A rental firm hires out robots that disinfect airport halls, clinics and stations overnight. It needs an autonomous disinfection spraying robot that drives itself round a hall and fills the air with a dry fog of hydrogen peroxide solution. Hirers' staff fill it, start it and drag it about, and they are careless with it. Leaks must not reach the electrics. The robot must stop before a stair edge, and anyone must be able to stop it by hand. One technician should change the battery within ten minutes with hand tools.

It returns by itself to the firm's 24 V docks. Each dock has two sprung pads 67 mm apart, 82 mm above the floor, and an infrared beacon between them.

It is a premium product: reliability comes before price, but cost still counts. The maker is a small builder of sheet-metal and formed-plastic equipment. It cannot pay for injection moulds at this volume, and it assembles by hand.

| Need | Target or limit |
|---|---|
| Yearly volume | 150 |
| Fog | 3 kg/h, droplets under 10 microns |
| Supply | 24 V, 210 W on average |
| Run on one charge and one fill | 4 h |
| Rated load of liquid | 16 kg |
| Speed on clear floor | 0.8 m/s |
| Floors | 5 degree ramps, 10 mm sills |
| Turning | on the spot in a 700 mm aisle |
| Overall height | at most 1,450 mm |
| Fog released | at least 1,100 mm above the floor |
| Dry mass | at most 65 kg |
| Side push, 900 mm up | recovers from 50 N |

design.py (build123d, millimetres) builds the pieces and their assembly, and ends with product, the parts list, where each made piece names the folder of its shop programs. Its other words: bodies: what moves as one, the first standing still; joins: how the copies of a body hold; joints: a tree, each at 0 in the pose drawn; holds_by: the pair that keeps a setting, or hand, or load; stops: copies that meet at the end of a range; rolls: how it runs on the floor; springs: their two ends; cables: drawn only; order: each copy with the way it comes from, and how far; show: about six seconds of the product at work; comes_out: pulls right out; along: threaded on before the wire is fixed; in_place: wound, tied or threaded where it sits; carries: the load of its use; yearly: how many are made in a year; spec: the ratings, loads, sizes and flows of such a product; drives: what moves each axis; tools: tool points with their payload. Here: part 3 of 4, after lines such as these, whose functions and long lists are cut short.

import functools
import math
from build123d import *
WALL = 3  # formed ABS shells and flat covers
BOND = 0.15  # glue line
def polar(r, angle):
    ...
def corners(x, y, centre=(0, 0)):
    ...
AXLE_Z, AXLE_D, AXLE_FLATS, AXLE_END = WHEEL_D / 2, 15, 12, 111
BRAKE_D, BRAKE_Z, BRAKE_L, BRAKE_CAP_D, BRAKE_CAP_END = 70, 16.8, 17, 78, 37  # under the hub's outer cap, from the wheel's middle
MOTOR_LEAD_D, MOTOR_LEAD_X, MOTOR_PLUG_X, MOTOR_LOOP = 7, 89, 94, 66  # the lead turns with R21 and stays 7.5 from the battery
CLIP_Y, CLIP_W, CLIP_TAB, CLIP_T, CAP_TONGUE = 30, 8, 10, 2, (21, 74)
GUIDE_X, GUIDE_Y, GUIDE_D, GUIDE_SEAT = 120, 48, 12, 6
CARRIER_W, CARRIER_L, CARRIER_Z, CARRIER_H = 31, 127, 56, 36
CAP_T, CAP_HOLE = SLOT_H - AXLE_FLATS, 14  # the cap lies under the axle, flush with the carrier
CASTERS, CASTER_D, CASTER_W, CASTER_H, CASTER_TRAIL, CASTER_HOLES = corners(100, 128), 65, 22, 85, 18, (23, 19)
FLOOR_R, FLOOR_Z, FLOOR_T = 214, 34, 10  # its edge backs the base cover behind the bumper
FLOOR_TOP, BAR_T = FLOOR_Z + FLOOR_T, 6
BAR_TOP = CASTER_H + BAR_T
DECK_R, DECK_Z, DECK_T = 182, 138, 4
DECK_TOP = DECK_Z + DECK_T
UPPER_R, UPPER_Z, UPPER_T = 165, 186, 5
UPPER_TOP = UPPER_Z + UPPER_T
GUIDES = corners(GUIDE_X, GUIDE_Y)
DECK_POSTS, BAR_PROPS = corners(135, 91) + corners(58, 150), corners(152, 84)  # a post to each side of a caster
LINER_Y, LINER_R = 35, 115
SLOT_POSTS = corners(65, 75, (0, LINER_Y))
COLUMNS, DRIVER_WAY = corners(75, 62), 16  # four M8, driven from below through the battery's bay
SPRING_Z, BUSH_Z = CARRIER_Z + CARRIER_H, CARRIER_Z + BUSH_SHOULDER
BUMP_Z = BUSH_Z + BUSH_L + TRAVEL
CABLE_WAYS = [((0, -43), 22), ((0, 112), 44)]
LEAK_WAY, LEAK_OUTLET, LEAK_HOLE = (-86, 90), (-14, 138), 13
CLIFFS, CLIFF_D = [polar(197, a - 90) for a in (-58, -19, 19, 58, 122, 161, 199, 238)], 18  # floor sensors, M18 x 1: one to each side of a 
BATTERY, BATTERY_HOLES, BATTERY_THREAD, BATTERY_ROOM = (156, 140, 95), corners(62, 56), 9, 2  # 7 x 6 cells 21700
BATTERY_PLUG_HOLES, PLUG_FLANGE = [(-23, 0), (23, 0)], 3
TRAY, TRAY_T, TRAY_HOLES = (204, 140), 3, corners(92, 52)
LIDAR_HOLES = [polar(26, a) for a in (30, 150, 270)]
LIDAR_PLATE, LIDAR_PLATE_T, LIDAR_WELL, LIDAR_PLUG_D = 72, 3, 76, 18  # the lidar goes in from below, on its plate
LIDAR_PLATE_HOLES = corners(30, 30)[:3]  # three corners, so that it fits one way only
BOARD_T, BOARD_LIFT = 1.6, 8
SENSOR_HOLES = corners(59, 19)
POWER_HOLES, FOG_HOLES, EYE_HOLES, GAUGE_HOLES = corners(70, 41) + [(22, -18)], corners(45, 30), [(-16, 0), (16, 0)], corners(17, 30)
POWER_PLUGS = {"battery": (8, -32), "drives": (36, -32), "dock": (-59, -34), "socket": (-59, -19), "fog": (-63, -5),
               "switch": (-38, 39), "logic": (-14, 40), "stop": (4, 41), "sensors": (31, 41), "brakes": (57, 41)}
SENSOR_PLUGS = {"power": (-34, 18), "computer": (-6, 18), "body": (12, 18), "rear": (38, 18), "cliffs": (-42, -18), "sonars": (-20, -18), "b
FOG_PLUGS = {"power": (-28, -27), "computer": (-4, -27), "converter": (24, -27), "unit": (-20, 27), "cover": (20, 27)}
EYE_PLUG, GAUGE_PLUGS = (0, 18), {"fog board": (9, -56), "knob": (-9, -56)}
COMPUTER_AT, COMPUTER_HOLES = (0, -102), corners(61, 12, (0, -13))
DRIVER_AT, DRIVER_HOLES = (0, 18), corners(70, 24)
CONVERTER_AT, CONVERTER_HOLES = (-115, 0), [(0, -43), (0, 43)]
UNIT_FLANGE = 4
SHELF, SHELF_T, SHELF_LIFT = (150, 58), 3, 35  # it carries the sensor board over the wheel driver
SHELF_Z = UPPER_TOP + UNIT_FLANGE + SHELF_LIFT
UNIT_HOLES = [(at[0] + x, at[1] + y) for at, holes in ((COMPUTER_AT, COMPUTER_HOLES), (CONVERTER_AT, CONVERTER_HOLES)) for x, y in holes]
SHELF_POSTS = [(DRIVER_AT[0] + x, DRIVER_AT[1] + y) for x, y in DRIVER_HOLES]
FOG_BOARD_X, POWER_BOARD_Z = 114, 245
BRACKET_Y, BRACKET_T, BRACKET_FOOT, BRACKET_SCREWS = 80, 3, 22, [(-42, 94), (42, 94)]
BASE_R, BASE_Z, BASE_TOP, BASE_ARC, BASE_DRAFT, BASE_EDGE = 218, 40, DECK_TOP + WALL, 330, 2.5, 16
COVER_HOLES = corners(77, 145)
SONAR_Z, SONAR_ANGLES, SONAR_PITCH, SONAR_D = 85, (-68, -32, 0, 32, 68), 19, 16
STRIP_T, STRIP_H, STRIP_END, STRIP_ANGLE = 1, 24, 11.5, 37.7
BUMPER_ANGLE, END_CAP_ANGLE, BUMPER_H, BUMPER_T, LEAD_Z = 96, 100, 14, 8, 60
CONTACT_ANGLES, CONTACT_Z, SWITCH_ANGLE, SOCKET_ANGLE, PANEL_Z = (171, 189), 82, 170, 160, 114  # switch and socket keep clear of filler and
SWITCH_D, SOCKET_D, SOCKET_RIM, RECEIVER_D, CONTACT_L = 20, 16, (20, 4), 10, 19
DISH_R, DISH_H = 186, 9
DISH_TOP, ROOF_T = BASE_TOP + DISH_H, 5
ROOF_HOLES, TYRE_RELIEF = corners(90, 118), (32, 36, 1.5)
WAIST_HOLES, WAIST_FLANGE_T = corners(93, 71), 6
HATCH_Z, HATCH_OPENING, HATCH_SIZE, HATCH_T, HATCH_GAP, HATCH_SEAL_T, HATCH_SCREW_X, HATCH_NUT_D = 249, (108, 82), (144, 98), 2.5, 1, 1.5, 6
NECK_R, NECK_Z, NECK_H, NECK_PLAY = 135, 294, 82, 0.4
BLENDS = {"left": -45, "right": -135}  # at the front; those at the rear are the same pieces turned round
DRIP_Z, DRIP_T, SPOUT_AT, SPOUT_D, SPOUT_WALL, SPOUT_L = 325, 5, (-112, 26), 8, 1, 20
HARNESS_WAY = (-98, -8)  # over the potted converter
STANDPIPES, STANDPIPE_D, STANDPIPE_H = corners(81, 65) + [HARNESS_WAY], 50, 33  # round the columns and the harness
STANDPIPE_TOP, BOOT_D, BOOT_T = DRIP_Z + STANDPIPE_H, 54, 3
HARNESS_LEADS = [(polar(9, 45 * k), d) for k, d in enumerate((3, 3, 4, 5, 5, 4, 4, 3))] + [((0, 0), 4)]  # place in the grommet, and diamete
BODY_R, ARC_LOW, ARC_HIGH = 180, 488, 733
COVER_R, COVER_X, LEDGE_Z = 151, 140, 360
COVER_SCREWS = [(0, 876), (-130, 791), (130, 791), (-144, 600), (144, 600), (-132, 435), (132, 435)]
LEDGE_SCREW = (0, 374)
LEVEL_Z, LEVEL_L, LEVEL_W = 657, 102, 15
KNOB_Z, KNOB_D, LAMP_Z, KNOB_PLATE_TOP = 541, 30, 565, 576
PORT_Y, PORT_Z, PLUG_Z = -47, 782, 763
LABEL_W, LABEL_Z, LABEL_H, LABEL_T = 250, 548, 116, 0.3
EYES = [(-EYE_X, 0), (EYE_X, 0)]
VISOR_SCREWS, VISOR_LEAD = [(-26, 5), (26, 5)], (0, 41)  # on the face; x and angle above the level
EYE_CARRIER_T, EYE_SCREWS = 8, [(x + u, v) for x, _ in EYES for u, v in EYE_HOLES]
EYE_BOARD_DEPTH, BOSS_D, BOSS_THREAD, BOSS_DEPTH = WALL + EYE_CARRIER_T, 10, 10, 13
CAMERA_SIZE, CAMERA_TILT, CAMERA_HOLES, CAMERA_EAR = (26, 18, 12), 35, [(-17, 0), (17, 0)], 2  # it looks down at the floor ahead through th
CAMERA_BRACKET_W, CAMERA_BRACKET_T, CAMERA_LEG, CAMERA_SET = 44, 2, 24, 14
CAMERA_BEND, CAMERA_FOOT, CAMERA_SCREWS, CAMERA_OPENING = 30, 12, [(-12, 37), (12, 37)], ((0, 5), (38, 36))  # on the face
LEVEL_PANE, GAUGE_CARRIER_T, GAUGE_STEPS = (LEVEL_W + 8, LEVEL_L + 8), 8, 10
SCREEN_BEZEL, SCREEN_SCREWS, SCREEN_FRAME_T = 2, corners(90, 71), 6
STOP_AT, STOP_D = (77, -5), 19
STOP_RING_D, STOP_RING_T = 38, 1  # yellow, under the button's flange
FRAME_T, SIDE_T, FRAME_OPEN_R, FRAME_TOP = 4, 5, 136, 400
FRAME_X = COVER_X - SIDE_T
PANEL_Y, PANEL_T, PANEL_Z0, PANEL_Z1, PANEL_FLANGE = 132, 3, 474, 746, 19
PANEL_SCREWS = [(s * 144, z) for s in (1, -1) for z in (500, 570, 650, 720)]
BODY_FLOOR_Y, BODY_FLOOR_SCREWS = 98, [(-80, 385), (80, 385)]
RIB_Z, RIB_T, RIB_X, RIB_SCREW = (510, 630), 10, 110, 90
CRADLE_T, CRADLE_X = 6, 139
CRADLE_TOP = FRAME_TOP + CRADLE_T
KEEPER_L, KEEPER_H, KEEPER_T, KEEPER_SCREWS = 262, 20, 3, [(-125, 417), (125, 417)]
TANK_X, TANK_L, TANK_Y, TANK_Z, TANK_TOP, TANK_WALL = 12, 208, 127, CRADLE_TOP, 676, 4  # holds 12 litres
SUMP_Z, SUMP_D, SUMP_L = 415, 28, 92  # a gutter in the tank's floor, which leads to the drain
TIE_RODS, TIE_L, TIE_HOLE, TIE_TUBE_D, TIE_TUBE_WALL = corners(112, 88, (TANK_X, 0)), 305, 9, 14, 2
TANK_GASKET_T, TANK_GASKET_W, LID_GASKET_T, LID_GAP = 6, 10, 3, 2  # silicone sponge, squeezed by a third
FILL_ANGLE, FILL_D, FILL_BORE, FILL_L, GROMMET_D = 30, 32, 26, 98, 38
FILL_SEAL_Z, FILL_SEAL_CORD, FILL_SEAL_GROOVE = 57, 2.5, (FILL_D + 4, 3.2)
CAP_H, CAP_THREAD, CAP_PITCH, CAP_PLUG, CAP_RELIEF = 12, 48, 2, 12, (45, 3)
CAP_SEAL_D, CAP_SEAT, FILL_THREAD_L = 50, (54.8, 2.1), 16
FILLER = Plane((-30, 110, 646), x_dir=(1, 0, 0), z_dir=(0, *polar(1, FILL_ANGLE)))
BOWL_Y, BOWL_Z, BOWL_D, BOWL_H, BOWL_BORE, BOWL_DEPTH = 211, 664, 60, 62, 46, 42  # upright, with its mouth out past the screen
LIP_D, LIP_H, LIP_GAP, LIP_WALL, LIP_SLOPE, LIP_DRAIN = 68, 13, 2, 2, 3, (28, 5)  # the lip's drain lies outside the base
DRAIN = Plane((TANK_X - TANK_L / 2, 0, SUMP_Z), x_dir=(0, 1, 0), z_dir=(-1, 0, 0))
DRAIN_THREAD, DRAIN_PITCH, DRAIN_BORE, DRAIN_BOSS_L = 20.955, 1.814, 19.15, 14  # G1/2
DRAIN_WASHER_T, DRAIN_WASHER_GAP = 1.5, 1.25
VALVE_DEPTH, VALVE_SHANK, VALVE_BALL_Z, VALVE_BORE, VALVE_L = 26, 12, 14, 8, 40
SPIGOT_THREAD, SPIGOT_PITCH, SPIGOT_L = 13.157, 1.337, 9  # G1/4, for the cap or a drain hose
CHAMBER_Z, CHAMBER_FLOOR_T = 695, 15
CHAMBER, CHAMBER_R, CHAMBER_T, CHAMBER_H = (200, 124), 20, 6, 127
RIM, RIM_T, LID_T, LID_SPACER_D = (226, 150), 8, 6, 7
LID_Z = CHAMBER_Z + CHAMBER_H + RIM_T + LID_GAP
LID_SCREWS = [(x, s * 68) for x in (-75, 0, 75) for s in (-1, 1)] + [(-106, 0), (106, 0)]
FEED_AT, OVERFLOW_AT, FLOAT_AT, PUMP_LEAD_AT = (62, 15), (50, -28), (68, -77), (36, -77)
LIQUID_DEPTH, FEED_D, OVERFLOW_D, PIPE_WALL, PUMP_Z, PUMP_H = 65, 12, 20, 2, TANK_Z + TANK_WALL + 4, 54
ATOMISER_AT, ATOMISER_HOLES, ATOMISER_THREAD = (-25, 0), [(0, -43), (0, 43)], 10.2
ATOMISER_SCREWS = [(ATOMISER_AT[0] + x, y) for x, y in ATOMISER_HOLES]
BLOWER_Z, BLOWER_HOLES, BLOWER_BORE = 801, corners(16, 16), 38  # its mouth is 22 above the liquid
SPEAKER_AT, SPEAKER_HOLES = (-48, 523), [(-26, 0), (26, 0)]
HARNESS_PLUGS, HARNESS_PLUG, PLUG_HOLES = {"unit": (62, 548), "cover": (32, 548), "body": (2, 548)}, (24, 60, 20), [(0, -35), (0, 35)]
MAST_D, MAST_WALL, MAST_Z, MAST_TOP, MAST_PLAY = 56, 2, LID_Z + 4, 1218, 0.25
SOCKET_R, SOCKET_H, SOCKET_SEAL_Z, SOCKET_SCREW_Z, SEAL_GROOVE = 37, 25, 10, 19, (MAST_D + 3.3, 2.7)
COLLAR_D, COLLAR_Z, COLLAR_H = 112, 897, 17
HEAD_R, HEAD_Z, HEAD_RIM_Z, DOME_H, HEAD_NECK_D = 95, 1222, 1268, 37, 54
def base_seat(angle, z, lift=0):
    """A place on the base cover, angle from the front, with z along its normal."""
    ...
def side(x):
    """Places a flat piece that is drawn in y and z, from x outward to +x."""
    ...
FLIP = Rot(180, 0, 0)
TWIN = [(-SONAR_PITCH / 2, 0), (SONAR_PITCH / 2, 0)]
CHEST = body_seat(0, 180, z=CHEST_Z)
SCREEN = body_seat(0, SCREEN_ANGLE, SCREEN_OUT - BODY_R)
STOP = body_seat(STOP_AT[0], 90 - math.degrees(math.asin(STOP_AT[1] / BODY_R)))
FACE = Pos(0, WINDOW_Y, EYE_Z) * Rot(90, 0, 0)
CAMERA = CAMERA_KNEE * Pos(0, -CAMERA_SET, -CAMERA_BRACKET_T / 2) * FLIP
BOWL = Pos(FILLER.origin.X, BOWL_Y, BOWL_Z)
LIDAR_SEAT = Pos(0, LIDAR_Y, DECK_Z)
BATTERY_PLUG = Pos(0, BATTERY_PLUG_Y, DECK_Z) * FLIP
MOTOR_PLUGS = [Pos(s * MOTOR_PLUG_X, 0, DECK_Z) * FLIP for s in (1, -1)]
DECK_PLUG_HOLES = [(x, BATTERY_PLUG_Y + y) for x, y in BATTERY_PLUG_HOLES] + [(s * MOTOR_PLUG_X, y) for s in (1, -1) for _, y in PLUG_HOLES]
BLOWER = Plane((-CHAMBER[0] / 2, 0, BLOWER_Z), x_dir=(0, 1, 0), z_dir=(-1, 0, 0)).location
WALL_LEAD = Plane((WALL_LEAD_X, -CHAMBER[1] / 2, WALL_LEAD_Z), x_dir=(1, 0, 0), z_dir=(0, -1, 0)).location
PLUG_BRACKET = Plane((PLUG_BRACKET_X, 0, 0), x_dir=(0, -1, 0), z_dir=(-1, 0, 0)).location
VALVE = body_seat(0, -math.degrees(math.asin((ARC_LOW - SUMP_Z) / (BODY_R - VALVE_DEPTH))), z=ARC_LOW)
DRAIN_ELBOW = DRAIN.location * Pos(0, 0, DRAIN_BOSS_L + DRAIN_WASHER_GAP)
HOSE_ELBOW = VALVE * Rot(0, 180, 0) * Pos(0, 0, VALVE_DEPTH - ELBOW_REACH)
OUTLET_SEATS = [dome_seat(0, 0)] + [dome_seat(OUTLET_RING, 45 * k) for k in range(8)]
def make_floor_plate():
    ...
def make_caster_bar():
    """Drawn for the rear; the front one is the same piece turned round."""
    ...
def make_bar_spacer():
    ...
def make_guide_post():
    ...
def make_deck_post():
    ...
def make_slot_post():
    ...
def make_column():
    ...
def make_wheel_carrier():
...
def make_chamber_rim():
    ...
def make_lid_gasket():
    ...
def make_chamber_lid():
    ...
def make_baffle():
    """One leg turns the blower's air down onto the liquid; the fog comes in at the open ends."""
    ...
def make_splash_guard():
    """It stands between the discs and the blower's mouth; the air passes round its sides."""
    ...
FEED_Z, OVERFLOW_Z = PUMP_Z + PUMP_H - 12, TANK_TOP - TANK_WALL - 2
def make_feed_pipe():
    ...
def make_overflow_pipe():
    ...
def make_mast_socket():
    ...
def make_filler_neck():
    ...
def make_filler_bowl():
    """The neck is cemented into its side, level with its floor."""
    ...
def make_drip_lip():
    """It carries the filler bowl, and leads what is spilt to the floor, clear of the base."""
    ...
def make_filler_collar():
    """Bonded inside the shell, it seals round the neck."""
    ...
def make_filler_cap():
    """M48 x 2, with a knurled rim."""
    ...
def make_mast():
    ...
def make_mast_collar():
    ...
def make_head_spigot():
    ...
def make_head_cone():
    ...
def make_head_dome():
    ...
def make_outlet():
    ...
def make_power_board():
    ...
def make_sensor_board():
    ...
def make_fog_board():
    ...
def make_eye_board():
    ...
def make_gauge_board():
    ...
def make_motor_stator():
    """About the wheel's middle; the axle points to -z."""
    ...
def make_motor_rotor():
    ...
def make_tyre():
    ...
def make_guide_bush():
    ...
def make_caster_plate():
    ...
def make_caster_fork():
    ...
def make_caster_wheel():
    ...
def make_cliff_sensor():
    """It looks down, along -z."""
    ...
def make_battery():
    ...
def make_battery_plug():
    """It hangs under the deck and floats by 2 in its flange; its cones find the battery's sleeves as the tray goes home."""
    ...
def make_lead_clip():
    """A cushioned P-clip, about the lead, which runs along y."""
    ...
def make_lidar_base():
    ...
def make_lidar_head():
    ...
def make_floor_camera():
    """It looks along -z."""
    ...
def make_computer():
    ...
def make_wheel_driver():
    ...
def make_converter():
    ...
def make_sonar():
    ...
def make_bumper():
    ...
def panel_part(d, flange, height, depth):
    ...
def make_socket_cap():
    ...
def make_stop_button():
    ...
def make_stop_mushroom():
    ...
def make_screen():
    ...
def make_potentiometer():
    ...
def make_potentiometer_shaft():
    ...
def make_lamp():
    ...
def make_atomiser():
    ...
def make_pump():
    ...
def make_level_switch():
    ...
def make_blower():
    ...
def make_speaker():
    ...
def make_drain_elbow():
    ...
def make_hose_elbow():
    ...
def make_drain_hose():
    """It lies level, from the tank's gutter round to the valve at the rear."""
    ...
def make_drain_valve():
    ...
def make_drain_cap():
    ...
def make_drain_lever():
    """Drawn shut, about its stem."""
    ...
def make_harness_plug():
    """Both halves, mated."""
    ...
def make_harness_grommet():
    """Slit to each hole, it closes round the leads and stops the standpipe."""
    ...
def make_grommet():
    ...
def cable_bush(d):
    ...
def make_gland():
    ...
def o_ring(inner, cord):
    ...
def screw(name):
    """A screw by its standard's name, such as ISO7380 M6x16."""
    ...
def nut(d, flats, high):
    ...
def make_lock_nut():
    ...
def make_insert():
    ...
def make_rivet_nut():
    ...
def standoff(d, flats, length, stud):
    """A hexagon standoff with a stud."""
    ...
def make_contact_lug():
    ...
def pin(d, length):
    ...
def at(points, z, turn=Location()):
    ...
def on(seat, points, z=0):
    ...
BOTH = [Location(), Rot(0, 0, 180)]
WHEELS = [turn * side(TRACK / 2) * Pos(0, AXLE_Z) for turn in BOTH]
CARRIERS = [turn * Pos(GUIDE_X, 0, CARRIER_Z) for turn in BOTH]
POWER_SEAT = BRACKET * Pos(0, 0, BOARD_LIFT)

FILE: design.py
SENSOR_SEAT = Pos(*DRIVER_AT, SHELF_Z + SHELF_T + BOARD_LIFT)
FOG_SEAT = Pos(FOG_BOARD_X, 0, UPPER_TOP + BOARD_LIFT) * Rot(0, 0, 90)
GAUGE_SEAT = side(COVER_X - WALL - GAUGE_CARRIER_T - BOARD_T) * Pos(0, LEVEL_Z)
HARNESS_SEATS = {name: PLUG_BRACKET * Pos(*place) for name, place in HARNESS_PLUGS.items()}
SPEAKER = PLUG_BRACKET * Pos(*SPEAKER_AT)
BOARD_SEATS = on(SENSOR_SEAT, SENSOR_HOLES) + on(FOG_SEAT, FOG_HOLES) + on(POWER_SEAT, POWER_HOLES)
SONARS = [base_seat(a, SONAR_Z, BOND + STRIP_T + 0.05 if abs(a) < STRIP_ANGLE else 0.1) for a in SONAR_ANGLES] + [CHEST * Pos(0, 0, 0.1), base_seat(180, PANEL_Z, 0.1)]

RIBS = [turn * Pos(0, 0, z) for turn in BOTH for z in RIB_Z]
RIB_SEATS = [rib * Pos(s * RIB_SCREW, PANEL_Y, RIB_T / 2) * Rot(90, 0, 0) for rib in RIBS for s in (1, -1)]
POT = side(COVER_X - WALL) * Pos(0, KNOB_Z)
FILLER_MOUTH = BOWL * Pos(0, 0, BOWL_H)
FILLER_PORT = FILLER.location * Pos(0, 0, 92)
CLIPS = [Pos(0, -CLIP_Y, AXLE_Z) * turn * Pos(MOTOR_LEAD_X, 0) * FLIP for turn in BOTH]
BOOTS = [Pos(*pipe, STANDPIPE_TOP) * Rot(0, 0, math.degrees(math.atan2(pipe[1] - y, pipe[0] - x))) for pipe, (x, y) in zip(STANDPIPES, COLUMNS)]
CHARGE_SEAT = base_seat(SOCKET_ANGLE, PANEL_Z, -0.1)
VALVE_STEM = VALVE * Pos(0, 0, VALVE_BALL_Z) * side(0)
CONTACT_STACKS = [base_seat(a, CONTACT_Z, -WALL - 0.2) * FLIP for a in CONTACT_ANGLES]
DOME = Pos(0, 0, HEAD_RIM_Z)
FRAME_SIDES = [turn * side(0) for turn in BOTH]

# Screws by use: standard and places. Those that go into metal are set with medium thread locker.
SCREWS = {
    "Caster screw": ("ISO7380 M5x8", at([p for c in CASTERS for p in corners(*CASTER_HOLES, c)], CASTER_H - 2.5, FLIP)),
    "Prop screw": ("ISO7380 M6x20", at(BAR_PROPS, FLOOR_Z, FLIP)),
    "Post screw": ("ISO7380 M6x16", at(DECK_POSTS, CASTER_H, FLIP) + at(BAR_PROPS, BAR_TOP)),
    "Guide screw": ("ISO7380 M6x16", at(GUIDES, FLOOR_Z, FLIP)),
    "Axle screw": ("ISO4762 M6x35", [c * Pos(0, s * CAP_HOLE, CARRIER_H) for c in CARRIERS for s in (1, -1)]),
    "Battery screw": ("ISO7380 M5x10", at(BATTERY_HOLES, FLOOR_Z - TRAY_T, FLIP)),
    "Tray screw": ("ISO7380 M6x12", at(TRAY_HOLES, FLOOR_Z - TRAY_T, FLIP)),
    "Board screw": ("ISO7380 M3x6", [seat * Pos(0, 0, BOARD_T) for seat in BOARD_SEATS]),
    "Deck screw": ("ISO7380 M6x16", at(GUIDES + DECK_POSTS, DECK_TOP) + at(SLOT_POSTS, DECK_Z, FLIP) + at(SLOT_POSTS, UPPER_TOP)),
    "Lidar screw": ("ISO7380 M3x8", [seat * FLIP for seat in on(LIDAR_SEAT, LIDAR_HOLES, -LIDAR_PLATE_T)]),
    "Lidar plate screw": ("ISO7380 M4x8", [seat * FLIP for seat in on(LIDAR_SEAT, LIDAR_PLATE_HOLES, -LIDAR_PLATE_T)]),
    "Clip screw": ("ISO7380 M3x6", [clip * Pos(CLIP_TAB, 0, AXLE_FLATS / 2 - CLIP_T) * FLIP for clip in CLIPS]),
    "Deck plug screw": ("ISO7380 M3x6", at(DECK_PLUG_HOLES, DECK_Z - PLUG_FLANGE, FLIP)),
    "Shelf screw": ("ISO7380 M4x8", at(SHELF_POSTS, SHELF_Z + SHELF_T)),
    "Camera bracket screw": ("ISO7380 M3x8", [seat * FLIP for seat in on(FACE, CAMERA_SCREWS, -EYE_BOARD_DEPTH - CAMERA_BRACKET_T)]),
    "Camera screw": ("ISO7380 M3x6", on(CAMERA, CAMERA_HOLES, CAMERA_EAR)),
    "Bowl screw": ("ISO7380 M5x25", [BOWL * Pos(0, 0, -LIP_GAP - LIP_H) * FLIP]),
    "Base screw": ("ISO7380 M4x16", at(COVER_HOLES, DISH_TOP + 0.07)),
    "Column screw": ("ISO7380 M8x20", at(COLUMNS, UPPER_Z, FLIP) + at(COLUMNS, FRAME_TOP)),
    "Unit screw": ("ISO7380 M4x8", at(UNIT_HOLES, UPPER_TOP + UNIT_FLANGE)),
    "Atomiser screw": ("ISO7380 M4x12", at(ATOMISER_SCREWS, CHAMBER_Z + 3)),
    "Waist screw": ("ISO7380 M4x10", at(WAIST_HOLES, UPPER_TOP + WAIST_FLANGE_T)),
    "Roof screw": ("ISO7380 M4x10", at(ROOF_HOLES, UPPER_Z - ROOF_T, FLIP)),
    "Hatch screw": ("ISO7380 M4x10", [seat * Pos(0, 0, HATCH_GAP + HATCH_T + 0.03) for seat in HATCH_SEATS]),
    "Panel screw": ("ISO10642 M4x8", [s * Pos(y, z, COVER_X) for s in FRAME_SIDES for y, z in PANEL_SCREWS]),
    "Floor screw": ("ISO10642 M4x10", [s * Pos(y, z, COVER_X) for s in FRAME_SIDES for y, z in BODY_FLOOR_SCREWS]),
    "Rib screw": ("ISO7380 M4x8", RIB_SEATS),
    "Visor screw": ("ISO10642 M4x16", on(FACE, VISOR_SCREWS, -WALL)),
    "Screen screw": ("ISO10642 M3x10", on(SCREEN, SCREEN_SCREWS, SCREEN_BEZEL)),
    "Gauge screw": ("ISO7380 M3x8", [GAUGE_SEAT * Pos(x, y) * FLIP for x, y in GAUGE_HOLES]),
    "Eye screw": ("ISO7380 M3x8", [FACE * Pos(x, y, -EYE_BOARD_DEPTH - BOARD_T) * FLIP for x, y in EYE_SCREWS]),
    "Cradle screw": ("ISO10642 M4x8", [s * Pos(y, z, COVER_X) for s in FRAME_SIDES for y, z in KEEPER_SCREWS]),
    "Bracket screw": ("ISO7380 M4x8", at(BRACKET_SCREWS, UPPER_TOP + BRACKET_T)),
    "Blower screw": ("ISO4762 M3x35", on(BLOWER, BLOWER_HOLES, 28)),
    "Lid screw": ("ISO7380 M4x16", at(LID_SCREWS, LID_Z + LID_T)),
    "Speaker screw": ("ISO7380 M3x6", on(SPEAKER, SPEAKER_HOLES, 3)),
    "Plug screw": ("ISO7380 M3x6", [place for seat in HARNESS_SEATS.values() for place in on(seat, PLUG_HOLES, PLUG_FLANGE)]),
    "Cover screw": ("ISO4762 M5x8", [s * Pos(y, z, COVER_X + WALL) for s in FRAME_SIDES for y, z in COVER_SCREWS]),
    "Ledge screw": ("ISO7045 M5x8", [s * Pos(*LEDGE_SCREW, COVER_X + WALL) for s in FRAME_SIDES]),
}


def copies(piece, places):
    return [place * piece for place in places]


def screws(use):
    return copies(screw(SCREWS[use][0]), SCREWS[use][1])


if __name__ == "__main__":
    assembly = Compound(children=[
        Pos(0, 0, FLOOR_Z) * make_floor_plate(),  # Floor plate-1
        *copies(make_caster_bar(), [turn * Pos(0, 0, CASTER_H) for turn in BOTH]),  # Caster bar
        *copies(make_bar_spacer(), at(BAR_PROPS, FLOOR_TOP)),  # Bar spacer
        *copies(make_cliff_sensor(), at(CLIFFS, FLOOR_TOP)),  # Cliff sensor
        *copies(make_caster_plate(), at(CASTERS, 0)),  # Caster plate
        *copies(make_caster_fork(), at(CASTERS, 0)),  # Caster fork
        *copies(make_caster_wheel(), at(CASTERS, CASTER_D / 2, Pos(0, CASTER_TRAIL) * side(0))),  # Caster wheel
        *copies(make_guide_post(), at(GUIDES, FLOOR_TOP - GUIDE_SEAT)),  # Guide post
        *copies(make_deck_post(), at(DECK_POSTS, BAR_TOP)),  # Deck post
        *copies(make_wheel_carrier(), CARRIERS),  # Wheel carrier
        *copies(make_axle_cap(), CARRIERS),  # Axle cap
        *copies(make_guide_bush(), at(GUIDES, BUSH_Z)),  # Guide bush
        *copies(make_spring(), at(GUIDES, SPRING_Z)),  # Spring
        *copies(make_bump_stop(), at(GUIDES, BUMP_Z)),  # Bump stop
        *copies(make_droop_pad(), at(GUIDES, FLOOR_TOP)),  # Droop pad
        *copies(make_motor_stator(), WHEELS),  # Hub motor stator
        *copies(make_motor_rotor(), WHEELS),  # Hub motor rotor
        *copies(make_tyre(), WHEELS),  # Tyre
        *copies(tube(BRAKE_D, (BRAKE_D - AXLE_D) / 2, BRAKE_L), [wheel * Pos(0, 0, BRAKE_Z) for wheel in WHEELS]),  # Wheel brake
        *copies(make_lead_clip(), CLIPS),  # Lead clip
        *copies(make_harness_plug(), MOTOR_PLUGS),  # Motor plug
        BATTERY_PLUG * make_battery_plug(),  # Battery plug-1
        Pos(0, 0, FLOOR_Z - TRAY_T) * make_battery_tray(),  # Battery tray-1
        Pos(0, 0, FLOOR_Z) * make_battery(),  # Battery-1
        POWER_SEAT * make_power_board(),  # Power board-1
        SENSOR_SEAT * make_sensor_board(),  # Sensor board-1
        FOG_SEAT * make_fog_board(),  # Fog board-1
        *copies(standoff(3, 5.5, BOARD_LIFT, 5), [seat * Pos(0, 0, -BOARD_LIFT) for seat in BOARD_SEATS]),  # Board spacer
        Pos(0, 0, DECK_Z) * make_lidar_deck(),  # Lidar deck-1
        *copies(cable_bush(CABLE_WAYS[0][1]), [Pos(*CABLE_WAYS[0][0], z) for z in (DECK_TOP, UPPER_TOP)]),  # Front cable bush
        *copies(cable_bush(CABLE_WAYS[1][1]), [Pos(*CABLE_WAYS[1][0], z) for z in (DECK_TOP, UPPER_TOP)]),  # Rear cable bush
        *copies(cable_bush(LEAK_HOLE), [Pos(*LEAK_WAY, z) for z in (DECK_TOP, UPPER_TOP)]),  # Hose bush
        LIDAR_SEAT * Pos(0, 0, -LIDAR_PLATE_T) * make_lidar_plate(),  # Lidar plate-1
        LIDAR_SEAT * make_lidar_base(),  # Lidar base-1
        LIDAR_SEAT * make_lidar_head(),  # Lidar head-1
        *copies(make_slot_post(), at(SLOT_POSTS, DECK_TOP)),  # Slot post
        Location() * make_base_cover(),  # Base cover-1
        Location() * make_sonar_strip(),  # Sonar strip-1
        *copies(make_sonar(), SONARS),  # Sonar
        Location() * make_bumper(),  # Bumper-1
        *copies(make_bumper_cap(), [Rot(0, 0, s * END_CAP_ANGLE) for s in (1, -1)]),  # Bumper cap
        *copies(make_charge_contact(), [base_seat(a, CONTACT_Z, 0.05) for a in CONTACT_ANGLES]),  # Charge contact
        *copies(tube(18, 5.8, 1.6), CONTACT_STACKS),  # Contact washer
        *copies(nut(6, 10, 5.2), [stack * Pos(0, 0, z) for z in (1.6, 8.3) for stack in CONTACT_STACKS]),  # Contact nut
        *copies(make_contact_lug(), [stack * Pos(0, 0, 6.8) for stack in CONTACT_STACKS]),  # Contact lug
        *copies(tube(12, 2.8, 0.5), [stack * Pos(0, 0, 7.8) for stack in CONTACT_STACKS]),  # Contact spring washer
        base_seat(180, CONTACT_Z, 0.05) * panel_part(RECEIVER_D, 14, 2, 14),  # Dock receiver-1
        base_seat(SWITCH_ANGLE, PANEL_Z, -0.15) * panel_part(SWITCH_D, 23, 2.5, 16),  # Main switch-1
        CHARGE_SEAT * panel_part(SOCKET_D, *SOCKET_RIM, 16),  # Charge socket-1
        CHARGE_SEAT * make_socket_cap(),  # Socket cap-1
        base_seat(SWITCH_ANGLE, PANEL_Z, -WALL - 0.45) * FLIP * nut(SWITCH_D, 23, 3),  # Switch nut-1
        base_seat(SOCKET_ANGLE, PANEL_Z, -WALL - 0.3) * FLIP * nut(SOCKET_D, 19, 3),  # Socket nut-1
        *copies(tube(10, 2.75, DISH_H - WALL), at(COVER_HOLES, BASE_TOP)),  # Cover spacer
        Pos(0, 0, BASE_TOP) * make_slot_floor(),  # Slot floor-1
        Pos(0, LINER_Y, DISH_TOP + BOND) * make_slot_liner(),  # Slot liner-1
        Pos(0, 0, UPPER_Z - ROOF_T) * make_slot_roof(),  # Slot roof-1
        Pos(0, 0, UPPER_Z) * make_upper_deck(),  # Upper deck-1
        *copies(make_column(), at(COLUMNS, UPPER_TOP)),  # Column
        Pos(*COMPUTER_AT, UPPER_TOP) * make_computer(),  # Computer-1
        Pos(*DRIVER_AT, UPPER_TOP) * make_wheel_driver(),  # Wheel driver-1
        *copies(standoff(4, 7, SHELF_LIFT, 8), at(SHELF_POSTS, UPPER_TOP + UNIT_FLANGE)),  # Shelf post
        Pos(*DRIVER_AT, SHELF_Z) * make_board_shelf(),  # Board shelf-1
        Pos(*CONVERTER_AT, UPPER_TOP) * make_converter(),  # Atomiser converter-1
        Location() * make_board_bracket(),  # Board bracket-1
        Location() * make_waist(),  # Waist-1
        Pos(0, 0, UPPER_TOP) * make_waist_flange(),  # Waist flange-1
        Pos(0, 0, NECK_Z) * make_neck_band(),  # Neck band-1
        Pos(0, 0, DRIP_Z) * make_drip_tray(),  # Drip tray-1
        *copies(make_standpipe(), at(STANDPIPES, DRIP_Z)),  # Standpipe
        *copies(make_column_boot(), BOOTS),  # Column boot
        Pos(*HARNESS_WAY, STANDPIPE_TOP) * make_harness_grommet(),  # Harness grommet-1
        Pos(*SPOUT_AT, DRIP_Z + DRIP_T - SPOUT_L) * make_spout(),  # Spout-1
        *copies(make_rivet_nut(), HATCH_SEATS),  # Hatch nut
        Location() * make_hatch_seal(),  # Hatch seal-1
        Location() * make_hatch(),  # Hatch-1
        Location() * make_body_floor(),  # Body floor-1
        *copies(make_side_frame(), [s * Pos(0, 0, FRAME_X) for s in FRAME_SIDES]),  # Side frame
        *copies(make_frame_panel(), BOTH),  # Frame panel
        Location() * make_rear_shell(),  # Rear shell-1
        Location() * make_front_shell(),  # Front shell-1
        *copies(make_shell_rib(), RIBS),  # Shell rib
        *copies(make_seam_strip(), [turn * Pos(0, 0, ARC_HIGH) for turn in BOTH]),  # Seam strip
        *copies(make_insert(), [seat * Pos(0, 0, -PANEL_T) for seat in RIB_SEATS]),  # Rib insert
        *copies(make_ledge(), [turn * Pos(0, 0, LEDGE_Z) for turn in BOTH]),  # Ledge
        *copies(make_left_blend(), [turn * Rot(0, 0, BLENDS["left"]) for turn in BOTH]),  # Left blend
        *copies(make_right_blend(), [turn * Rot(0, 0, BLENDS["right"]) for turn in BOTH]),  # Right blend
        Rot(0, 0, 180) * Pos(0, 0, LABEL_Z) * make_label(),  # Label-1
        Location() * make_visor(),  # Visor-1
        FACE * Pos(0, 0, -EYE_BOARD_DEPTH) * make_eye_carrier(),  # Eye carrier-1
        *copies(make_visor_boss(), [seat * Rot(0, 180, 0) for seat in on(FACE, VISOR_SCREWS, -EYE_BOARD_DEPTH)]),  # Visor boss
        FACE * Pos(0, 0, -3) * make_eye_window(),  # Eye window-1
        *copies(make_eye_diffuser(), on(FACE, EYES, -3)),  # Eye diffuser
        *copies(make_eye_board(), on(FACE, EYES, -EYE_BOARD_DEPTH - BOARD_T)),  # Eye board
        Location() * make_camera_bracket(),  # Camera bracket-1
        CAMERA * make_floor_camera(),  # Floor camera-1
        SCREEN * make_screen_housing(),  # Screen housing-1
        SCREEN * Pos(0, 0, -WALL - SCREEN_FRAME_T) * make_screen_frame(),  # Screen frame-1
        SCREEN * make_screen(),  # Touch screen-1
        STOP * Pos(0, 0, 0.05) * tube(STOP_RING_D, (STOP_RING_D - STOP_D - 0.6) / 2, STOP_RING_T),  # Stop ring-1
        STOP * Pos(0, 0, STOP_RING_T + 0.1) * make_stop_button(),  # Stop button-1
        STOP * Pos(0, 0, STOP_RING_T + 0.1) * make_stop_mushroom(),  # Stop mushroom-1
        STOP * Pos(0, 0, -WALL - 0.5) * FLIP * nut(STOP_D, 22, 3),  # Stop nut-1
        Pos(0, 0, FRAME_TOP) * make_cradle(),  # Cradle-1
        Location() * make_tank(),  # Tank-1
        DRAIN.location * make_drain_boss(),  # Drain boss-1
        DRAIN_ELBOW * Pos(0, 0, -(DRAIN_WASHER_GAP + DRAIN_WASHER_T) / 2) * tube(SUMP_D - 1, 3, DRAIN_WASHER_T),  # Drain washer-1
        DRAIN_ELBOW * make_drain_elbow(),  # Drain elbow-1
        Location() * make_drain_hose(),  # Drain hose-1
        HOSE_ELBOW * make_hose_elbow(),  # Hose elbow-1
        VALVE * make_drain_valve(),  # Drain valve-1
        VALVE_STEM * make_drain_lever(),  # Drain lever-1
        VALVE * Pos(0, 0, VALVE_L) * make_drain_cap(),  # Drain cap-1
        VALVE * Pos(0, 0, -WALL - 0.55) * FLIP * nut(DRAIN_THREAD, 24, 5),  # Drain nut-1
        FILLER.location * make_grommet(),  # Filler grommet-1
        FILLER.location * make_filler_neck(),  # Filler neck-1
        FILLER.location * make_filler_collar(),  # Filler collar-1
        FILLER.location * Pos(0, 0, FILL_SEAL_Z) * o_ring(FILL_D, FILL_SEAL_CORD),  # Collar seal-1
        BOWL * make_filler_bowl(),  # Filler bowl-1
        BOWL * make_drip_lip(),  # Drip lip-1
        FILLER_MOUTH * make_filler_cap(),  # Filler cap-1
        FILLER_MOUTH * Pos(0, 0, -CAP_SEAT[1] / 2) * o_ring(CAP_SEAL_D, FILL_SEAL_CORD),  # Cap seal-1
        Pos(0, 0, (TANK_TOP + CHAMBER_Z - CHAMBER_FLOOR_T - TANK_GASKET_T) / 2) * make_tank_gasket(),  # Tank gasket-1
        Pos(0, 0, CHAMBER_Z - CHAMBER_FLOOR_T) * make_chamber_floor(),  # Chamber floor-1
        Pos(0, 0, CHAMBER_Z) * make_chamber_wall(),  # Chamber wall-1
        Pos(0, 0, CHAMBER_Z + CHAMBER_H) * make_chamber_rim(),  # Chamber rim-1
        Pos(0, 0, LID_Z - (LID_GAP + LID_GASKET_T) / 2) * make_lid_gasket(),  # Lid gasket-1
        *copies(tube(LID_SPACER_D, 1.35, LID_GAP), at(LID_SCREWS, LID_Z - LID_GAP)),  # Lid spacer
        Pos(0, 0, LID_Z) * make_chamber_lid(),  # Chamber lid-1
        Pos(0, 0, LID_Z) * make_baffle(),  # Baffle-1
        Location() * make_splash_guard(),  # Splash guard-1
        Pos(0, 0, LID_Z) * make_mast_socket(),  # Mast socket-1
        Pos(0, 0, LID_Z + SOCKET_SEAL_Z) * o_ring(MAST_D, 2),  # Mast seal-1
        side(MAST_D / 2 + 10) * Pos(0, LID_Z + SOCKET_SCREW_Z) * pin(4, 10),  # Mast screw-1
        Pos(*FEED_AT, FEED_Z) * make_feed_pipe(),  # Feed pipe-1
        Pos(*OVERFLOW_AT, OVERFLOW_Z) * make_overflow_pipe(),  # Overflow pipe-1
        Pos(*FEED_AT, PUMP_Z) * make_pump(),  # Pump-1
        Pos(*FLOAT_AT, CHAMBER_Z - CHAMBER_FLOOR_T) * make_level_switch(),  # Level switch-1
        *copies(make_gland(), [Pos(*PUMP_LEAD_AT, CHAMBER_Z), WALL_LEAD]),  # Gland
        Pos(*ATOMISER_AT, CHAMBER_Z) * make_atomiser(),  # Atomiser-1
        BLOWER * make_blower(),  # Blower-1
        *copies(pin(6, TIE_L), at(TIE_RODS, FRAME_TOP + TIE_L)),  # Tie rod
        *copies(make_tie_tube(), at(TIE_RODS, CRADLE_TOP)),  # Tie tube
        *copies(tube(18, 5.8, 1.6), at(TIE_RODS, CHAMBER_Z)),  # Tie washer
        *copies(make_lock_nut(), at(TIE_RODS, CHAMBER_Z + 1.6)),  # Tie nut

        side(FRAME_X - KEEPER_T) * make_cradle_keeper(),  # Cradle keeper-1
        Location() * make_plug_bracket(),  # Plug bracket-1
        *copies(make_harness_plug(), HARNESS_SEATS.values()),  # Harness plug
        SPEAKER * make_speaker(),  # Speaker-1
        Pos(0, 0, COLLAR_Z) * make_mast_collar(),  # Mast collar-1
        Pos(0, 0, MAST_Z) * make_mast(),  # Mast-1
        Pos(0, 0, MAST_TOP) * make_head_spigot(),  # Head spigot-1
        Pos(0, 0, HEAD_Z) * make_head_cone(),  # Head cone-1
        DOME * make_head_dome(),  # Head dome-1
        *copies(make_outlet(), [DOME * seat * Pos(0, 0, -0.1) for seat in OUTLET_SEATS]),  # Outlet
        side(-COVER_X - WALL) * make_right_cover(),  # Right cover-1
        side(-COVER_X) * make_vent_grille(),  # Vent grille-1
        side(COVER_X) * make_left_cover(),  # Left cover-1
        side(COVER_X - WALL) * make_gauge_panel(),  # Gauge panel-1
        side(COVER_X - WALL - 2) * make_level_window(),  # Level window-1
        GAUGE_SEAT * Pos(0, 0, BOARD_T) * make_gauge_carrier(),  # Gauge carrier-1
        GAUGE_SEAT * make_gauge_board(),  # Gauge board-1
        side(COVER_X) * make_knob_plate(),  # Knob plate-1
        side(COVER_X + WALL) * Pos(PORT_Y, PLUG_Z) * panel_part(6.8, 12, 2.5, 6),  # Blanking plug-1
        POT * make_potentiometer(),  # Potentiometer-1
        POT * make_potentiometer_shaft(),  # Potentiometer shaft-1
        POT * Pos(0, 0, WALL + 1) * nut(7, 10, 2),  # Potentiometer nut-1
        POT * Pos(0, 0, 7) * make_knob(),  # Knob-1
        side(COVER_X - WALL - 1) * Pos(0, LAMP_Z) * make_lamp(),  # Lamp-1
        *screws("Caster screw"),  # Caster screw
        *screws("Prop screw"),  # Prop screw
        *screws("Post screw"),  # Post screw
        *screws("Guide screw"),  # Guide screw
        *screws("Axle screw"),  # Axle screw
        *screws("Battery screw"),  # Battery screw
        *screws("Tray screw"),  # Tray screw
        *screws("Board screw"),  # Board screw
        *screws("Deck screw"),  # Deck screw
        *screws("Lidar screw"),  # Lidar screw
        *screws("Lidar plate screw"),  # Lidar plate screw
        *screws("Clip screw"),  # Clip screw
        *screws("Deck plug screw"),  # Deck plug screw
        *screws("Shelf screw"),  # Shelf screw
        *screws("Camera bracket screw"),  # Camera bracket screw
        *screws("Camera screw"),  # Camera screw
        *screws("Bowl screw"),  # Bowl screw
        *screws("Base screw"),  # Base screw
        *screws("Column screw"),  # Column screw
        *screws("Unit screw"),  # Unit screw
        *screws("Atomiser screw"),  # Atomiser screw
        *screws("Waist screw"),  # Waist screw
        *screws("Roof screw"),  # Roof screw
        *screws("Hatch screw"),  # Hatch screw
        *screws("Panel screw"),  # Panel screw
        *screws("Floor screw"),  # Floor screw
        *screws("Rib screw"),  # Rib screw
        *screws("Visor screw"),  # Visor screw
        *screws("Screen screw"),  # Screen screw
        *screws("Gauge screw"),  # Gauge screw
        *screws("Eye screw"),  # Eye screw
        *screws("Cradle screw"),  # Cradle screw
        *screws("Bracket screw"),  # Bracket screw
        *screws("Blower screw"),  # Blower screw
        *screws("Lid screw"),  # Lid screw
        *screws("Speaker screw"),  # Speaker screw
        *screws("Plug screw"),  # Plug screw
        *screws("Cover screw"),  # Cover screw
        *screws("Ledge screw"),  # Ledge screw
    ])


# ================================================================ product
def named(piece, count, first=1):
    return [f"{piece}-{k}" for k in range(first, first + count)]


def every(use):
    return named(use, len(SCREWS[use][1]))


def put(what, way=(0, 0, 1), travel=60):
    return {"put": [what] if isinstance(what, str) else what, "from": [round(v, 4) for v in way], "travel": travel}


def group(name, first, *steps):
    return {"group": name, "steps": [{"put": [first]}, *steps]}


def out_of(place):
    return tuple(Plane(place).z_dir)


def driven_in(use):
    """One step for each screw, along its own axis."""
    return [put(f"{use}-{k}", out_of(place), 20) for k, place in enumerate(SCREWS[use][1], 1)]


def made(name, material, finish, **more):
    return {name: {"folder": name.lower().replace(" ", "_"), "material": material, "finish": finish, **more}}


def bought(name, what, finish, material, grams, **more):
    return {name: {"bought": what, "finish": finish, "material": material, "grams": grams, **more}}


def thread(male, d, pitch, z0, z1, at=(0, 0)):
    return {"male": male, "d": d, "pitch": pitch, "from": [*at, z0], "to": [*at, z1]}


def stops_of(way):
    """Points lie on the frame unless they name their body."""
    return [(p[0], Vector(p[1])) if isinstance(p, tuple) and isinstance(p[0], str) else ("frame", Vector(p)) for p in way]


def laid(d, colour, stops):
    return {"d": d, "finish": f"{colour} rubber", "through": [[body, [round(v, 2) for v in p], [round(v, 3) for v in w]] for body, p, w in stops]}


def cable(d, colour, *way):
    """It hangs freely through its points."""
    stops = stops_of(way)
    legs = [(b[1] - a[1]).normalized() for a, b in zip(stops, stops[1:])]
    ways = [legs[0], *((a + b).normalized() for a, b in zip(legs, legs[1:])), legs[-1]]
    return laid(d, colour, [(*stop, w) for stop, w in zip(stops, ways)])


def routed(d, colour, *way):
    """It runs straight from corner to corner, and bends with a radius of three diameters."""
    stops = stops_of(way)
    legs = [(b[1] - a[1]).normalized() for a, b in zip(stops, stops[1:])]
    through = [(*stops[0], legs[0])]
    for (body, corner), come, go in zip(stops[1:], legs, legs[1:]):
        half = math.radians(come.get_angle(go)) / 2
        back, inward = 3 * d * math.tan(half), 3 * d * (1 / math.cos(half) - 1)
        through += [(body, corner - come * back, come), (body, corner + (go - come).normalized() * inward, (come + go).normalized()), (body, corner + go * back, go)]
    return laid(d, colour, [*through, (*stops[-1], legs[-1])])


def bundled(way, place):
    """The corners of a lead that keeps its place in a bundle. The bundle starts upright; its last point only gives its direction."""
    points, offset = [Vector(p) for p in way], Vector(place)
    for before, corner, after in zip(points, points[1:], points[2:]):
        come = (corner - before).normalized()
        mitre = come + (after - corner).normalized()
        offset -= come * offset.dot(mitre) / come.dot(mitre)
        yield corner + offset


def pair(apart, *way):
    """Two single cores side by side."""
    return [cable(1.3, colour, *[tuple(Vector(p) + Vector(apart) * s / 2) for p in way]) for colour, s in (("red", 1), ("black", -1))]


def spot(place, *local):
    return tuple((place * Pos(*local)).position)


def plug(seat, place, lead=22):
    """A cable's end in a board's socket, and the straight length above it."""
    return [spot(seat, *place, BOARD_T + 1), spot(seat, *place, BOARD_T + lead)]


def riser(x, y, low, high):
    """Up through the decks, inside the slot liner."""
    return [(x, y, low), (x, y, high)]


def front_riser(x, row, turn):
    """From y = turn over the battery, in one of two rows, and up through the front bushes."""
    y, z = ((-46, 135.8), (-40, 131.8))[row]
    return [(x, turn, z), *riser(x, y, z, 276 - 8 * row)]


def rear_loom(k):
    """Lead k of four, up through the rear bushes and round the power board's edge."""
    u, v = polar(2.3, 90 * k)
    return [(3 + u, 103 + v, 104 - v), *bundled([(3, 103, 104), (3, 103, 199), (86, 103, 199), (76, 94, 304), (34, 52, 304)], (u, v))]


def harness(k, level, name, across):
    """Lead k, from its level in the waist through the grommet. It dips to the tray, so that drops fall off there, and rises round the body floor to its in-line plug."""
    place = HARNESS_LEADS[k][0]
    way = [(*HARNESS_WAY, level), (*HARNESS_WAY, 382), (-44, -8, 382), (-18, -46, 344), (-22, -112, 344), (-40, -113, 398), (-120, -113, 404), (-123, -104, 456), (-123, -67, 468)]
    return [Vector(way[0]) + Vector(place), *bundled(way, place), *in_line(name, across, -1, 40)[::-1]]


def in_line(name, across, end=1, straight=18):
    """A cable's end in the upper (1) or lower (-1) half of an in-line plug, and the straight length beyond it."""
    return [spot(HARNESS_SEATS[name], across, end * (HARNESS_PLUG[1] / 2 + lead), 11) for lead in (0, straight)]


def power(name, lead=24, pole=0):
    x, y = POWER_PLUGS[name]
    return plug(POWER_SEAT, (x + pole, y), lead)


def sensor(name, lead=26, pole=0):
    x, y = SENSOR_PLUGS[name]
    return plug(SENSOR_SEAT, (x + pole, y), lead)


def fog(name, lead=26):
    return plug(FOG_SEAT, FOG_PLUGS[name], lead)


def gauge(name):
    """Its plugs point down, behind the board."""
    x, y = GAUGE_PLUGS[name]
    return [spot(GAUGE_SEAT, x, y - lead, -3) for lead in (0, 14)]


def cliff(k, z=104):
    return [(*CLIFFS[k], FLOOR_TOP + 18), (*CLIFFS[k], z)]


def behind(seat, *depths):
    return [spot(seat, 0, 0, -depth) for depth in depths]


def sonar_back(k):
    return behind(SONARS[k] * Pos(*TWIN[k < 2]), 14, 26)


def sonar_tie(k):
    return spot(base_seat(SONAR_ANGLES[k], 112), *TWIN[k < 2], -18)


UP, DOWN, LEFT, RIGHT, FRONT, REAR = (0, 0, 1), (0, 0, -1), (1, 0, 0), (-1, 0, 0), (0, -1, 0), (0, 1, 0)
SIDES = {"left": 1, "right": -1}
CASTER_NAMES = ["front left", "rear left", "front right", "rear right"]
STEEL, STAINLESS, TURNING = "mild steel S235", "stainless steel 304", "free-cutting steel 11SMnPb30"
WHITE, BLUE, BLACK = "#f1f0ee paint", "#4a86c8 paint", "black plastic"
HUB_MOTOR = "5.5 inch brushless hub servo motor 24 V 150 W with tyre, bearings, lip seal, Hall sensors, 1024-line encoder and spring-applied brake 24 V (20 to 30) 8 W, 4 N m holding, 3 slipping"
CASTER, LIDAR = "swivel castor 65 mm with ball races, 60 kg", "lidar 12 m 10 Hz 5 V 2 W with brushless scan motor"
STOP_BUTTON, POTENTIOMETER = "emergency stop button 19 mm, latching, two NC contacts 24 V 3 A", "potentiometer 10k 16 mm with knurled shaft"
LARGE_WASHER, FILL_WAY = "large washer 6.4 x 18 x 1.6", tuple(FILLER.z_dir)
BALL_VALVE = "bulkhead ball valve G1/2 with FKM seats, 12 mm push-in inlet and G1/4 outlet"

product = {
    "name": "Fogging disinfection robot",
    "yearly": 150,
    "pieces": {
        **made("Floor plate", STEEL, "black paint"), **made("Caster bar", STEEL, "zinc steel"), **made("Bar spacer", TURNING, "zinc steel"),
        **made("Guide post", "hardened shaft steel", "chrome"), **made("Deck post", TURNING, "zinc steel"), **made("Slot post", TURNING, "zinc steel"),
        **made("Column", TURNING, "zinc steel"), **made("Wheel carrier", "aluminium 6061-T6", "aluminium"), **made("Axle cap", STEEL, "zinc steel"),
        **made("Spring", STAINLESS, "stainless steel"), **made("Board bracket", STAINLESS, "stainless steel"),
        **made("Bump stop", "TPU", "black rubber"), **made("Droop pad", "TPU", "black rubber"),
        **made("Battery tray", STEEL, "zinc steel"), **made("Lidar deck", STEEL, "zinc steel"), **made("Upper deck", STEEL, "zinc steel"),
        **made("Lidar plate", STEEL, "zinc steel"), **made("Board shelf", STEEL, "zinc steel"), **made("Camera bracket", STAINLESS, "stainless steel"),
        **made("Power board", "FR4", "green plastic"), **made("Sensor board", "FR4", "green plastic"), **made("Fog board", "FR4", "green plastic"), **made("Eye board", "FR4", "green plastic"),
        **made("Gauge board", "FR4", "green plastic"), **made("Gauge carrier", "ABS", BLACK), **made("Screen frame", "ABS", BLACK), **made("Seam strip", "PA12", "white plastic"),
        **made("Base cover", "ABS", BLUE), **made("Sonar strip", "aluminium 5052-H32", "aluminium"), **made("Bumper cap", "PA12", BLACK), **made("Charge contact", "brass C360", "chrome"),
        **made("Slot floor", "ABS", BLACK), **made("Slot liner", "ABS", BLACK), **made("Slot roof", "ABS", BLACK),
        **made("Waist", "ABS", WHITE), **made("Waist flange", "ABS", "white plastic"), **made("Neck band", "ABS", "#8e8e90 paint"), **made("Hatch", "PA12", WHITE),
        **made("Drip tray", "ABS", "white plastic"), **made("Standpipe", "ABS", "white plastic"), **made("Spout", "ABS", "white plastic"), **made("Column boot", "rubber EPDM", "black rubber"),
        **made("Body floor", STAINLESS, "stainless steel"), **made("Side frame", STAINLESS, "stainless steel"), **made("Frame panel", STAINLESS, "stainless steel"),
        **made("Front shell", "ABS", WHITE), **made("Rear shell", "ABS", WHITE), **made("Shell rib", "ABS", "white plastic"), **made("Ledge", "ABS", WHITE),
        **made("Left blend", "PA12", WHITE), **made("Right blend", "PA12", WHITE),
        **made("Label", "PET", "#7fb0dc plastic"), **made("Visor", "ABS", BLUE), **made("Eye carrier", "ABS", BLACK), **made("Visor boss", "ABS", BLACK),
        **made("Eye window", "acrylic", "#0b0d24 plastic"), **made("Eye diffuser", "acrylic", "#3cc8ff plastic"),
        **made("Screen housing", "ABS", WHITE), **made("Right cover", "ABS", WHITE), **made("Left cover", "ABS", WHITE), **made("Vent grille", "ABS", "white plastic"),
        **made("Gauge panel", "ABS", WHITE), **made("Level window", "acrylic", "#15181c plastic"), **made("Knob plate", "ABS", BLACK), **made("Knob", "PP", "white plastic"),
        **made("Cradle", STAINLESS, "stainless steel", threads=[thread(False, 6, 1, 0, CRADLE_T, p) for p in TIE_RODS]), **made("Tank", "HDPE", "#e8e8e0 plastic"), **made("Drain boss", "HDPE", "#e8e8e0 plastic"),
        **made("Tank gasket", "foam", "red rubber"), **made("Lid gasket", "foam", "red rubber"),  # closed-cell silicone sponge
        **made("Tie tube", STAINLESS, "stainless steel"), **made("Cradle keeper", STAINLESS, "stainless steel"), **made("Plug bracket", STAINLESS, "stainless steel"),
        **{k: v for name in ("Chamber floor", "Chamber wall", "Chamber rim", "Chamber lid", "Baffle", "Splash guard", "Feed pipe", "Overflow pipe", "Mast socket") for k, v in made(name, "PP", "#d9d5c8 plastic").items()},
        **made("Filler neck", "PVC", "white plastic"), **made("Drip lip", "PA12", WHITE),
        **made("Filler bowl", "PVC", "white plastic", threads=[thread(False, CAP_THREAD, CAP_PITCH, BOWL_H - FILL_THREAD_L, BOWL_H - CAP_SEAT[1])]),
        **made("Filler cap", "PP", "white plastic", threads=[thread(True, CAP_THREAD, CAP_PITCH, -CAP_RELIEF[1], -CAP_PLUG)]), **made("Filler collar", "PA12", "white plastic"),
        **made("Mast", "PVC", WHITE), **made("Mast collar", "ABS", WHITE), **made("Head spigot", "ABS", WHITE), **made("Head cone", "ABS", WHITE), **made("Head dome", "ABS", WHITE),
        **made("Outlet", "ABS", "#b8362e plastic"),
        **bought("Hub motor stator", HUB_MOTOR, "steel", "steel", 1350), **bought("Hub motor rotor", HUB_MOTOR, "dark grey paint", "aluminium", 1030), **bought("Tyre", HUB_MOTOR, "black rubber", "polyurethane", 300),
        **bought("Wheel brake", HUB_MOTOR, "blackened steel", "steel", 430), **bought("Lead clip", "cushioned P-clip for a 7 mm cable", "stainless steel", STAINLESS, 3),
        **bought("Motor plug", "sealed keyed in-line plug pair, 3 poles 20 A and 12 poles 2 A, with a mounting flange", "grey plastic", "PA6", 40),
        **bought("Battery plug", "floating blind-mate drawer connector, two poles 60 A, sealed when mated", BLACK, "PA6", 40),
        **bought("Floor camera", "time-of-flight depth camera 940 nm, 60 x 50 degrees, 0.2 to 2.5 m, 20 frames a second, USB 5 V 1.5 W", BLACK, "aluminium", 15),
        **bought("Guide bush", "linear ball bushing LM12LUU 12 x 21 x 57, stainless, with wiper seals", "stainless steel", "stainless steel", 80),
        **bought("Caster plate", CASTER, "zinc steel", "steel", 65), **bought("Caster fork", CASTER, "zinc steel", "steel", 190), **bought("Caster wheel", CASTER, "dark grey plastic", "polyurethane", 110),
        **bought("Cliff sensor", "sealed infrared floor sensor M18 x 1, 12 V 20 mA, NPN, with plug", BLACK, "PBT", 20, threads=[thread(True, CLIFF_D, 1, 0, -FLOOR_T - 1)]),
        **bought("Dock receiver", "sealed infrared receiver 5 V for the dock's beacon", BLACK, "PC", 4),
        **bought("Harness plug", "sealed keyed in-line plug pair, 18 poles 5 A, with a mounting flange", "grey plastic", "PA6", 35),
        **bought("Battery", "lithium-ion battery pack 24 V 35 Ah in a steel case, with protection circuit, thermistor, 50 A fuse and drawer socket", "blue paint", "steel", 6000,
                 threads=[thread(False, 5, 0.8, 0, BATTERY_THREAD, p) for p in BATTERY_HOLES]),
        **bought("Lidar base", LIDAR, BLACK, "ABS", 120, threads=[thread(False, 3, 0.5, 0, 7, p) for p in LIDAR_HOLES]), **bought("Lidar head", LIDAR, BLACK, "ABS", 70),
        **bought("Computer", "fanless navigation computer with inertial sensor and wireless, 24 V 15 W", "dark grey paint", "aluminium", 650),
        **bought("Wheel driver", "two-channel hub servo driver 24 V, 15 A a channel, which lets the motors run free when its supply drops", "black paint", "aluminium", 430),
        **bought("Atomiser converter", "sealed DC converter 24 V to 48 V 200 W with enable input", "aluminium", "aluminium", 300),
        **bought("Sonar", "twin ultrasonic sensor 5 V RS485, sealed", BLACK, "ABS", 14),
        **bought("Bumper", "rubber safety edge 14 x 8 with contact strip, self-adhesive", "black rubber", "rubber EPDM", 90),
        **bought("Main switch", "sealed round panel switch 20 mm IP67, 24 V 30 A", BLACK, "PA6", 14, threads=[thread(True, SWITCH_D, 1, 0, -12)]),
        **bought("Charge socket", "sealed keyed panel socket 16 mm IP67, two poles 10 A", "chrome", "brass", 16, threads=[thread(True, SOCKET_D, 1, 0, -12)]),
        **bought("Socket cap", "push-on sealing cap with tether for a 16 mm panel socket", "black rubber", "silicone", 2),
        **bought("Switch nut", "panel nut M20 x 1", BLACK, "PA6", 1, threads=[thread(False, SWITCH_D, 1, 0, 3)]),
        **bought("Socket nut", "panel nut M16 x 1", "chrome", "brass", 3, threads=[thread(False, SOCKET_D, 1, 0, 3)]),
        **bought("Touch screen", "touch screen 8 inch 12 V 5 W with cover glass, gasket and screw-on aluminium bezel", "#101114 plastic", "glass", 420),
        **bought("Stop button", STOP_BUTTON, "chrome", "stainless steel", 24, threads=[thread(True, STOP_D, 1, 0, -16)]), **bought("Stop mushroom", STOP_BUTTON, "#c8102e paint", "aluminium", 6),
        **bought("Stop ring", "self-adhesive yellow ring 38 x 1 for a 19 mm emergency stop button", "#f2c200 plastic", "PVC", 1),
        **bought("Stop nut", "panel nut M19 x 1", "chrome", "brass", 4, threads=[thread(False, STOP_D, 1, 0, 3)]),
        **bought("Potentiometer", POTENTIOMETER, "zinc steel", "steel", 6, threads=[thread(True, 7, 0.75, 0, 6.5)]), **bought("Potentiometer shaft", POTENTIOMETER, "aluminium", "aluminium", 2),
        **bought("Potentiometer nut", "panel nut M7 x 0.75", "zinc steel", "steel", 1, threads=[thread(False, 7, 0.75, 0, 2)]),
        **bought("Atomiser", "six-disc ultrasonic atomiser 1.7 MHz 48 V 150 W 3 L/h for peroxide, with level probe and thermal cut-out", "stainless steel", "stainless steel 316", 1100),
        **bought("Pump", "submersible brushless pump 24 V (18 to 30) 4 W 1 L/min, with 12 mm push-in outlet and grab ring", BLACK, "PP", 80), **bought("Blower", "sealed brushless fan 40 x 28, 24 V (18 to 30) 8 W 35 m3/h", BLACK, "PBT", 50),
        **bought("Level switch", "float level sender 5 V, 240 long, with a chain of reed switches at 10 mm", "white plastic", "PP", 45, threads=[thread(True, 10, 1.5, 0, CHAMBER_FLOOR_T + 3)]),
        **bought("Speaker", "speaker 42 mm 8 ohm 3 W", BLACK, "ABS", 40),
        **bought("Drain valve", BALL_VALVE, "grey plastic", "PP", 22, threads=[thread(True, DRAIN_THREAD, DRAIN_PITCH, 0, -VALVE_SHANK), thread(True, SPIGOT_THREAD, SPIGOT_PITCH, VALVE_L - SPIGOT_L - 3, VALVE_L)]),
        **bought("Drain lever", BALL_VALVE, "blue plastic", "PP", 4),
        **bought("Drain cap", "screw cap G1/4 with FKM liner", "grey plastic", "PP", 2, threads=[thread(False, SPIGOT_THREAD, SPIGOT_PITCH, -SPIGOT_L, 0)]),
        **bought("Drain nut", "back nut G1/2", "grey plastic", "PP", 2, threads=[thread(False, DRAIN_THREAD, DRAIN_PITCH, 0, 5)]),
        **bought("Drain elbow", "swivel push-in elbow G1/2 to 12 mm with FKM seals", "grey plastic", "PP", 12, threads=[thread(True, DRAIN_THREAD, DRAIN_PITCH, 0, -10)]),
        **bought("Hose elbow", "push-in stem elbow 12 mm with FKM seals", "grey plastic", "PP", 8), **bought("Drain washer", "sealing washer G1/2, 21 x 27 x 1.5", "black rubber", "rubber FKM", 1),
        **bought("Drain hose", "LDPE tube 12 x 9, 220 long", "#e8e8e0 plastic", "LDPE", 10, flexible=True),
        **bought("Hatch nut", "rivet nut M4 for a 3 mm panel", "aluminium", "aluminium", 0.5, threads=[thread(False, 4, 0.7, HATCH_GAP - 0.1, -8)]),
        **bought("Hatch seal", "self-adhesive closed-cell foam tape 4 x 1.5", "black rubber", "foam", 1),
        **bought("Filler grommet", "tank grommet for 30 mm pipe in a 38 hole", "black rubber", "rubber FKM", 8), **bought("Blanking plug", "push-in blanking plug for a 6.5 hole", "white rubber", "silicone", 1),
        **bought("Front cable bush", "cable bush for a 22 hole", "black rubber", "rubber CR", 1), **bought("Rear cable bush", "cable bush for a 44 hole", "black rubber", "rubber CR", 2),
        **bought("Hose bush", "cable bush for a 13 hole", "black rubber", "rubber CR", 0.5),
        **bought("Board spacer", "hexagon standoff M3 x 8, male and female", "brass", "brass", 1.6, threads=[thread(True, 3, 0.5, 0, -5), thread(False, 3, 0.5, 2, BOARD_LIFT)]),
        **bought("Shelf post", f"hexagon standoff M4 x {SHELF_LIFT}, male and female", "brass", "brass", 12, threads=[thread(True, 4, 0.7, 0, -8), thread(False, 4, 0.7, SHELF_LIFT - 8, SHELF_LIFT)]),
        **bought("Harness grommet", "split sealing grommet for nine cables in a 46 bore", "black rubber", "rubber EPDM", 24),
        **bought("Cover spacer", "nylon spacer 4.5 x 10 x 6", BLACK, "PA6", 0.4),
        **bought("Lid spacer", "nylon spacer 4.3 x 7 x 2", "white plastic", "PA6", 0.1),
        "Lamp": {"bought": "LED 3", "finish": "#58d83c plastic"}, "Gland": {"bought": "GLAND M12"}, "Rib insert": {"bought": "INSERT M4x6"},
        **bought("Contact washer", LARGE_WASHER, "stainless steel", STAINLESS, 3), "Contact nut": {"bought": "ISO4032 M6", "material": "brass", "finish": "brass"},
        **bought("Contact lug", "tinned ring terminal M6", "zinc steel", "copper", 1), "Contact spring washer": {"bought": "DIN137 M6", "material": STAINLESS},
        "Mast seal": {"bought": f"ORING {MAST_D}x2", "material": "rubber FKM"}, "Cap seal": {"bought": f"ORING {CAP_SEAL_D}x{FILL_SEAL_CORD}", "material": "rubber FKM"},
        "Collar seal": {"bought": f"ORING {FILL_D}x{FILL_SEAL_CORD}", "material": "rubber FKM"},
        "Mast screw": {"bought": "ISO4026 M4x10", "material": STAINLESS}, "Tie rod": {"bought": f"ROD M6x{TIE_L}", "material": STAINLESS},
        **bought("Tie washer", LARGE_WASHER, "stainless steel", STAINLESS, 3), "Tie nut": {"bought": "ISO7040 M6", "material": STAINLESS},
        **{use: {"bought": kind, "material": STAINLESS, "finish": "white paint" if use == "Ledge screw" else "stainless steel"} for use, (kind, _) in SCREWS.items()},
    },
    "bodies": {
        "frame": ["Floor plate-1"],
        **{f"{s} carrier": [f"Wheel carrier-{k}", f"Axle cap-{k}", f"Hub motor stator-{k}", f"Wheel brake-{k}", f"Lead clip-{k}", f"Clip screw-{k}",
                            *named("Guide bush", 2, 2 * k - 1), *named("Axle screw", 2, 2 * k - 1)] for k, s in enumerate(SIDES, 1)},
        **{f"{s} wheel": [f"Hub motor rotor-{k}", f"Tyre-{k}"] for k, s in enumerate(SIDES, 1)},
        **{f"{c} fork": [f"Caster fork-{k}"] for k, c in enumerate(CASTER_NAMES, 1)},
        **{f"{c} caster": [f"Caster wheel-{k}"] for k, c in enumerate(CASTER_NAMES, 1)},
        "lidar head": ["Lidar head-1"], "knob": ["Knob-1", "Potentiometer shaft-1"], "filler cap": ["Filler cap-1"], "drain lever": ["Drain lever-1"], "drain cap": ["Drain cap-1"],
    },
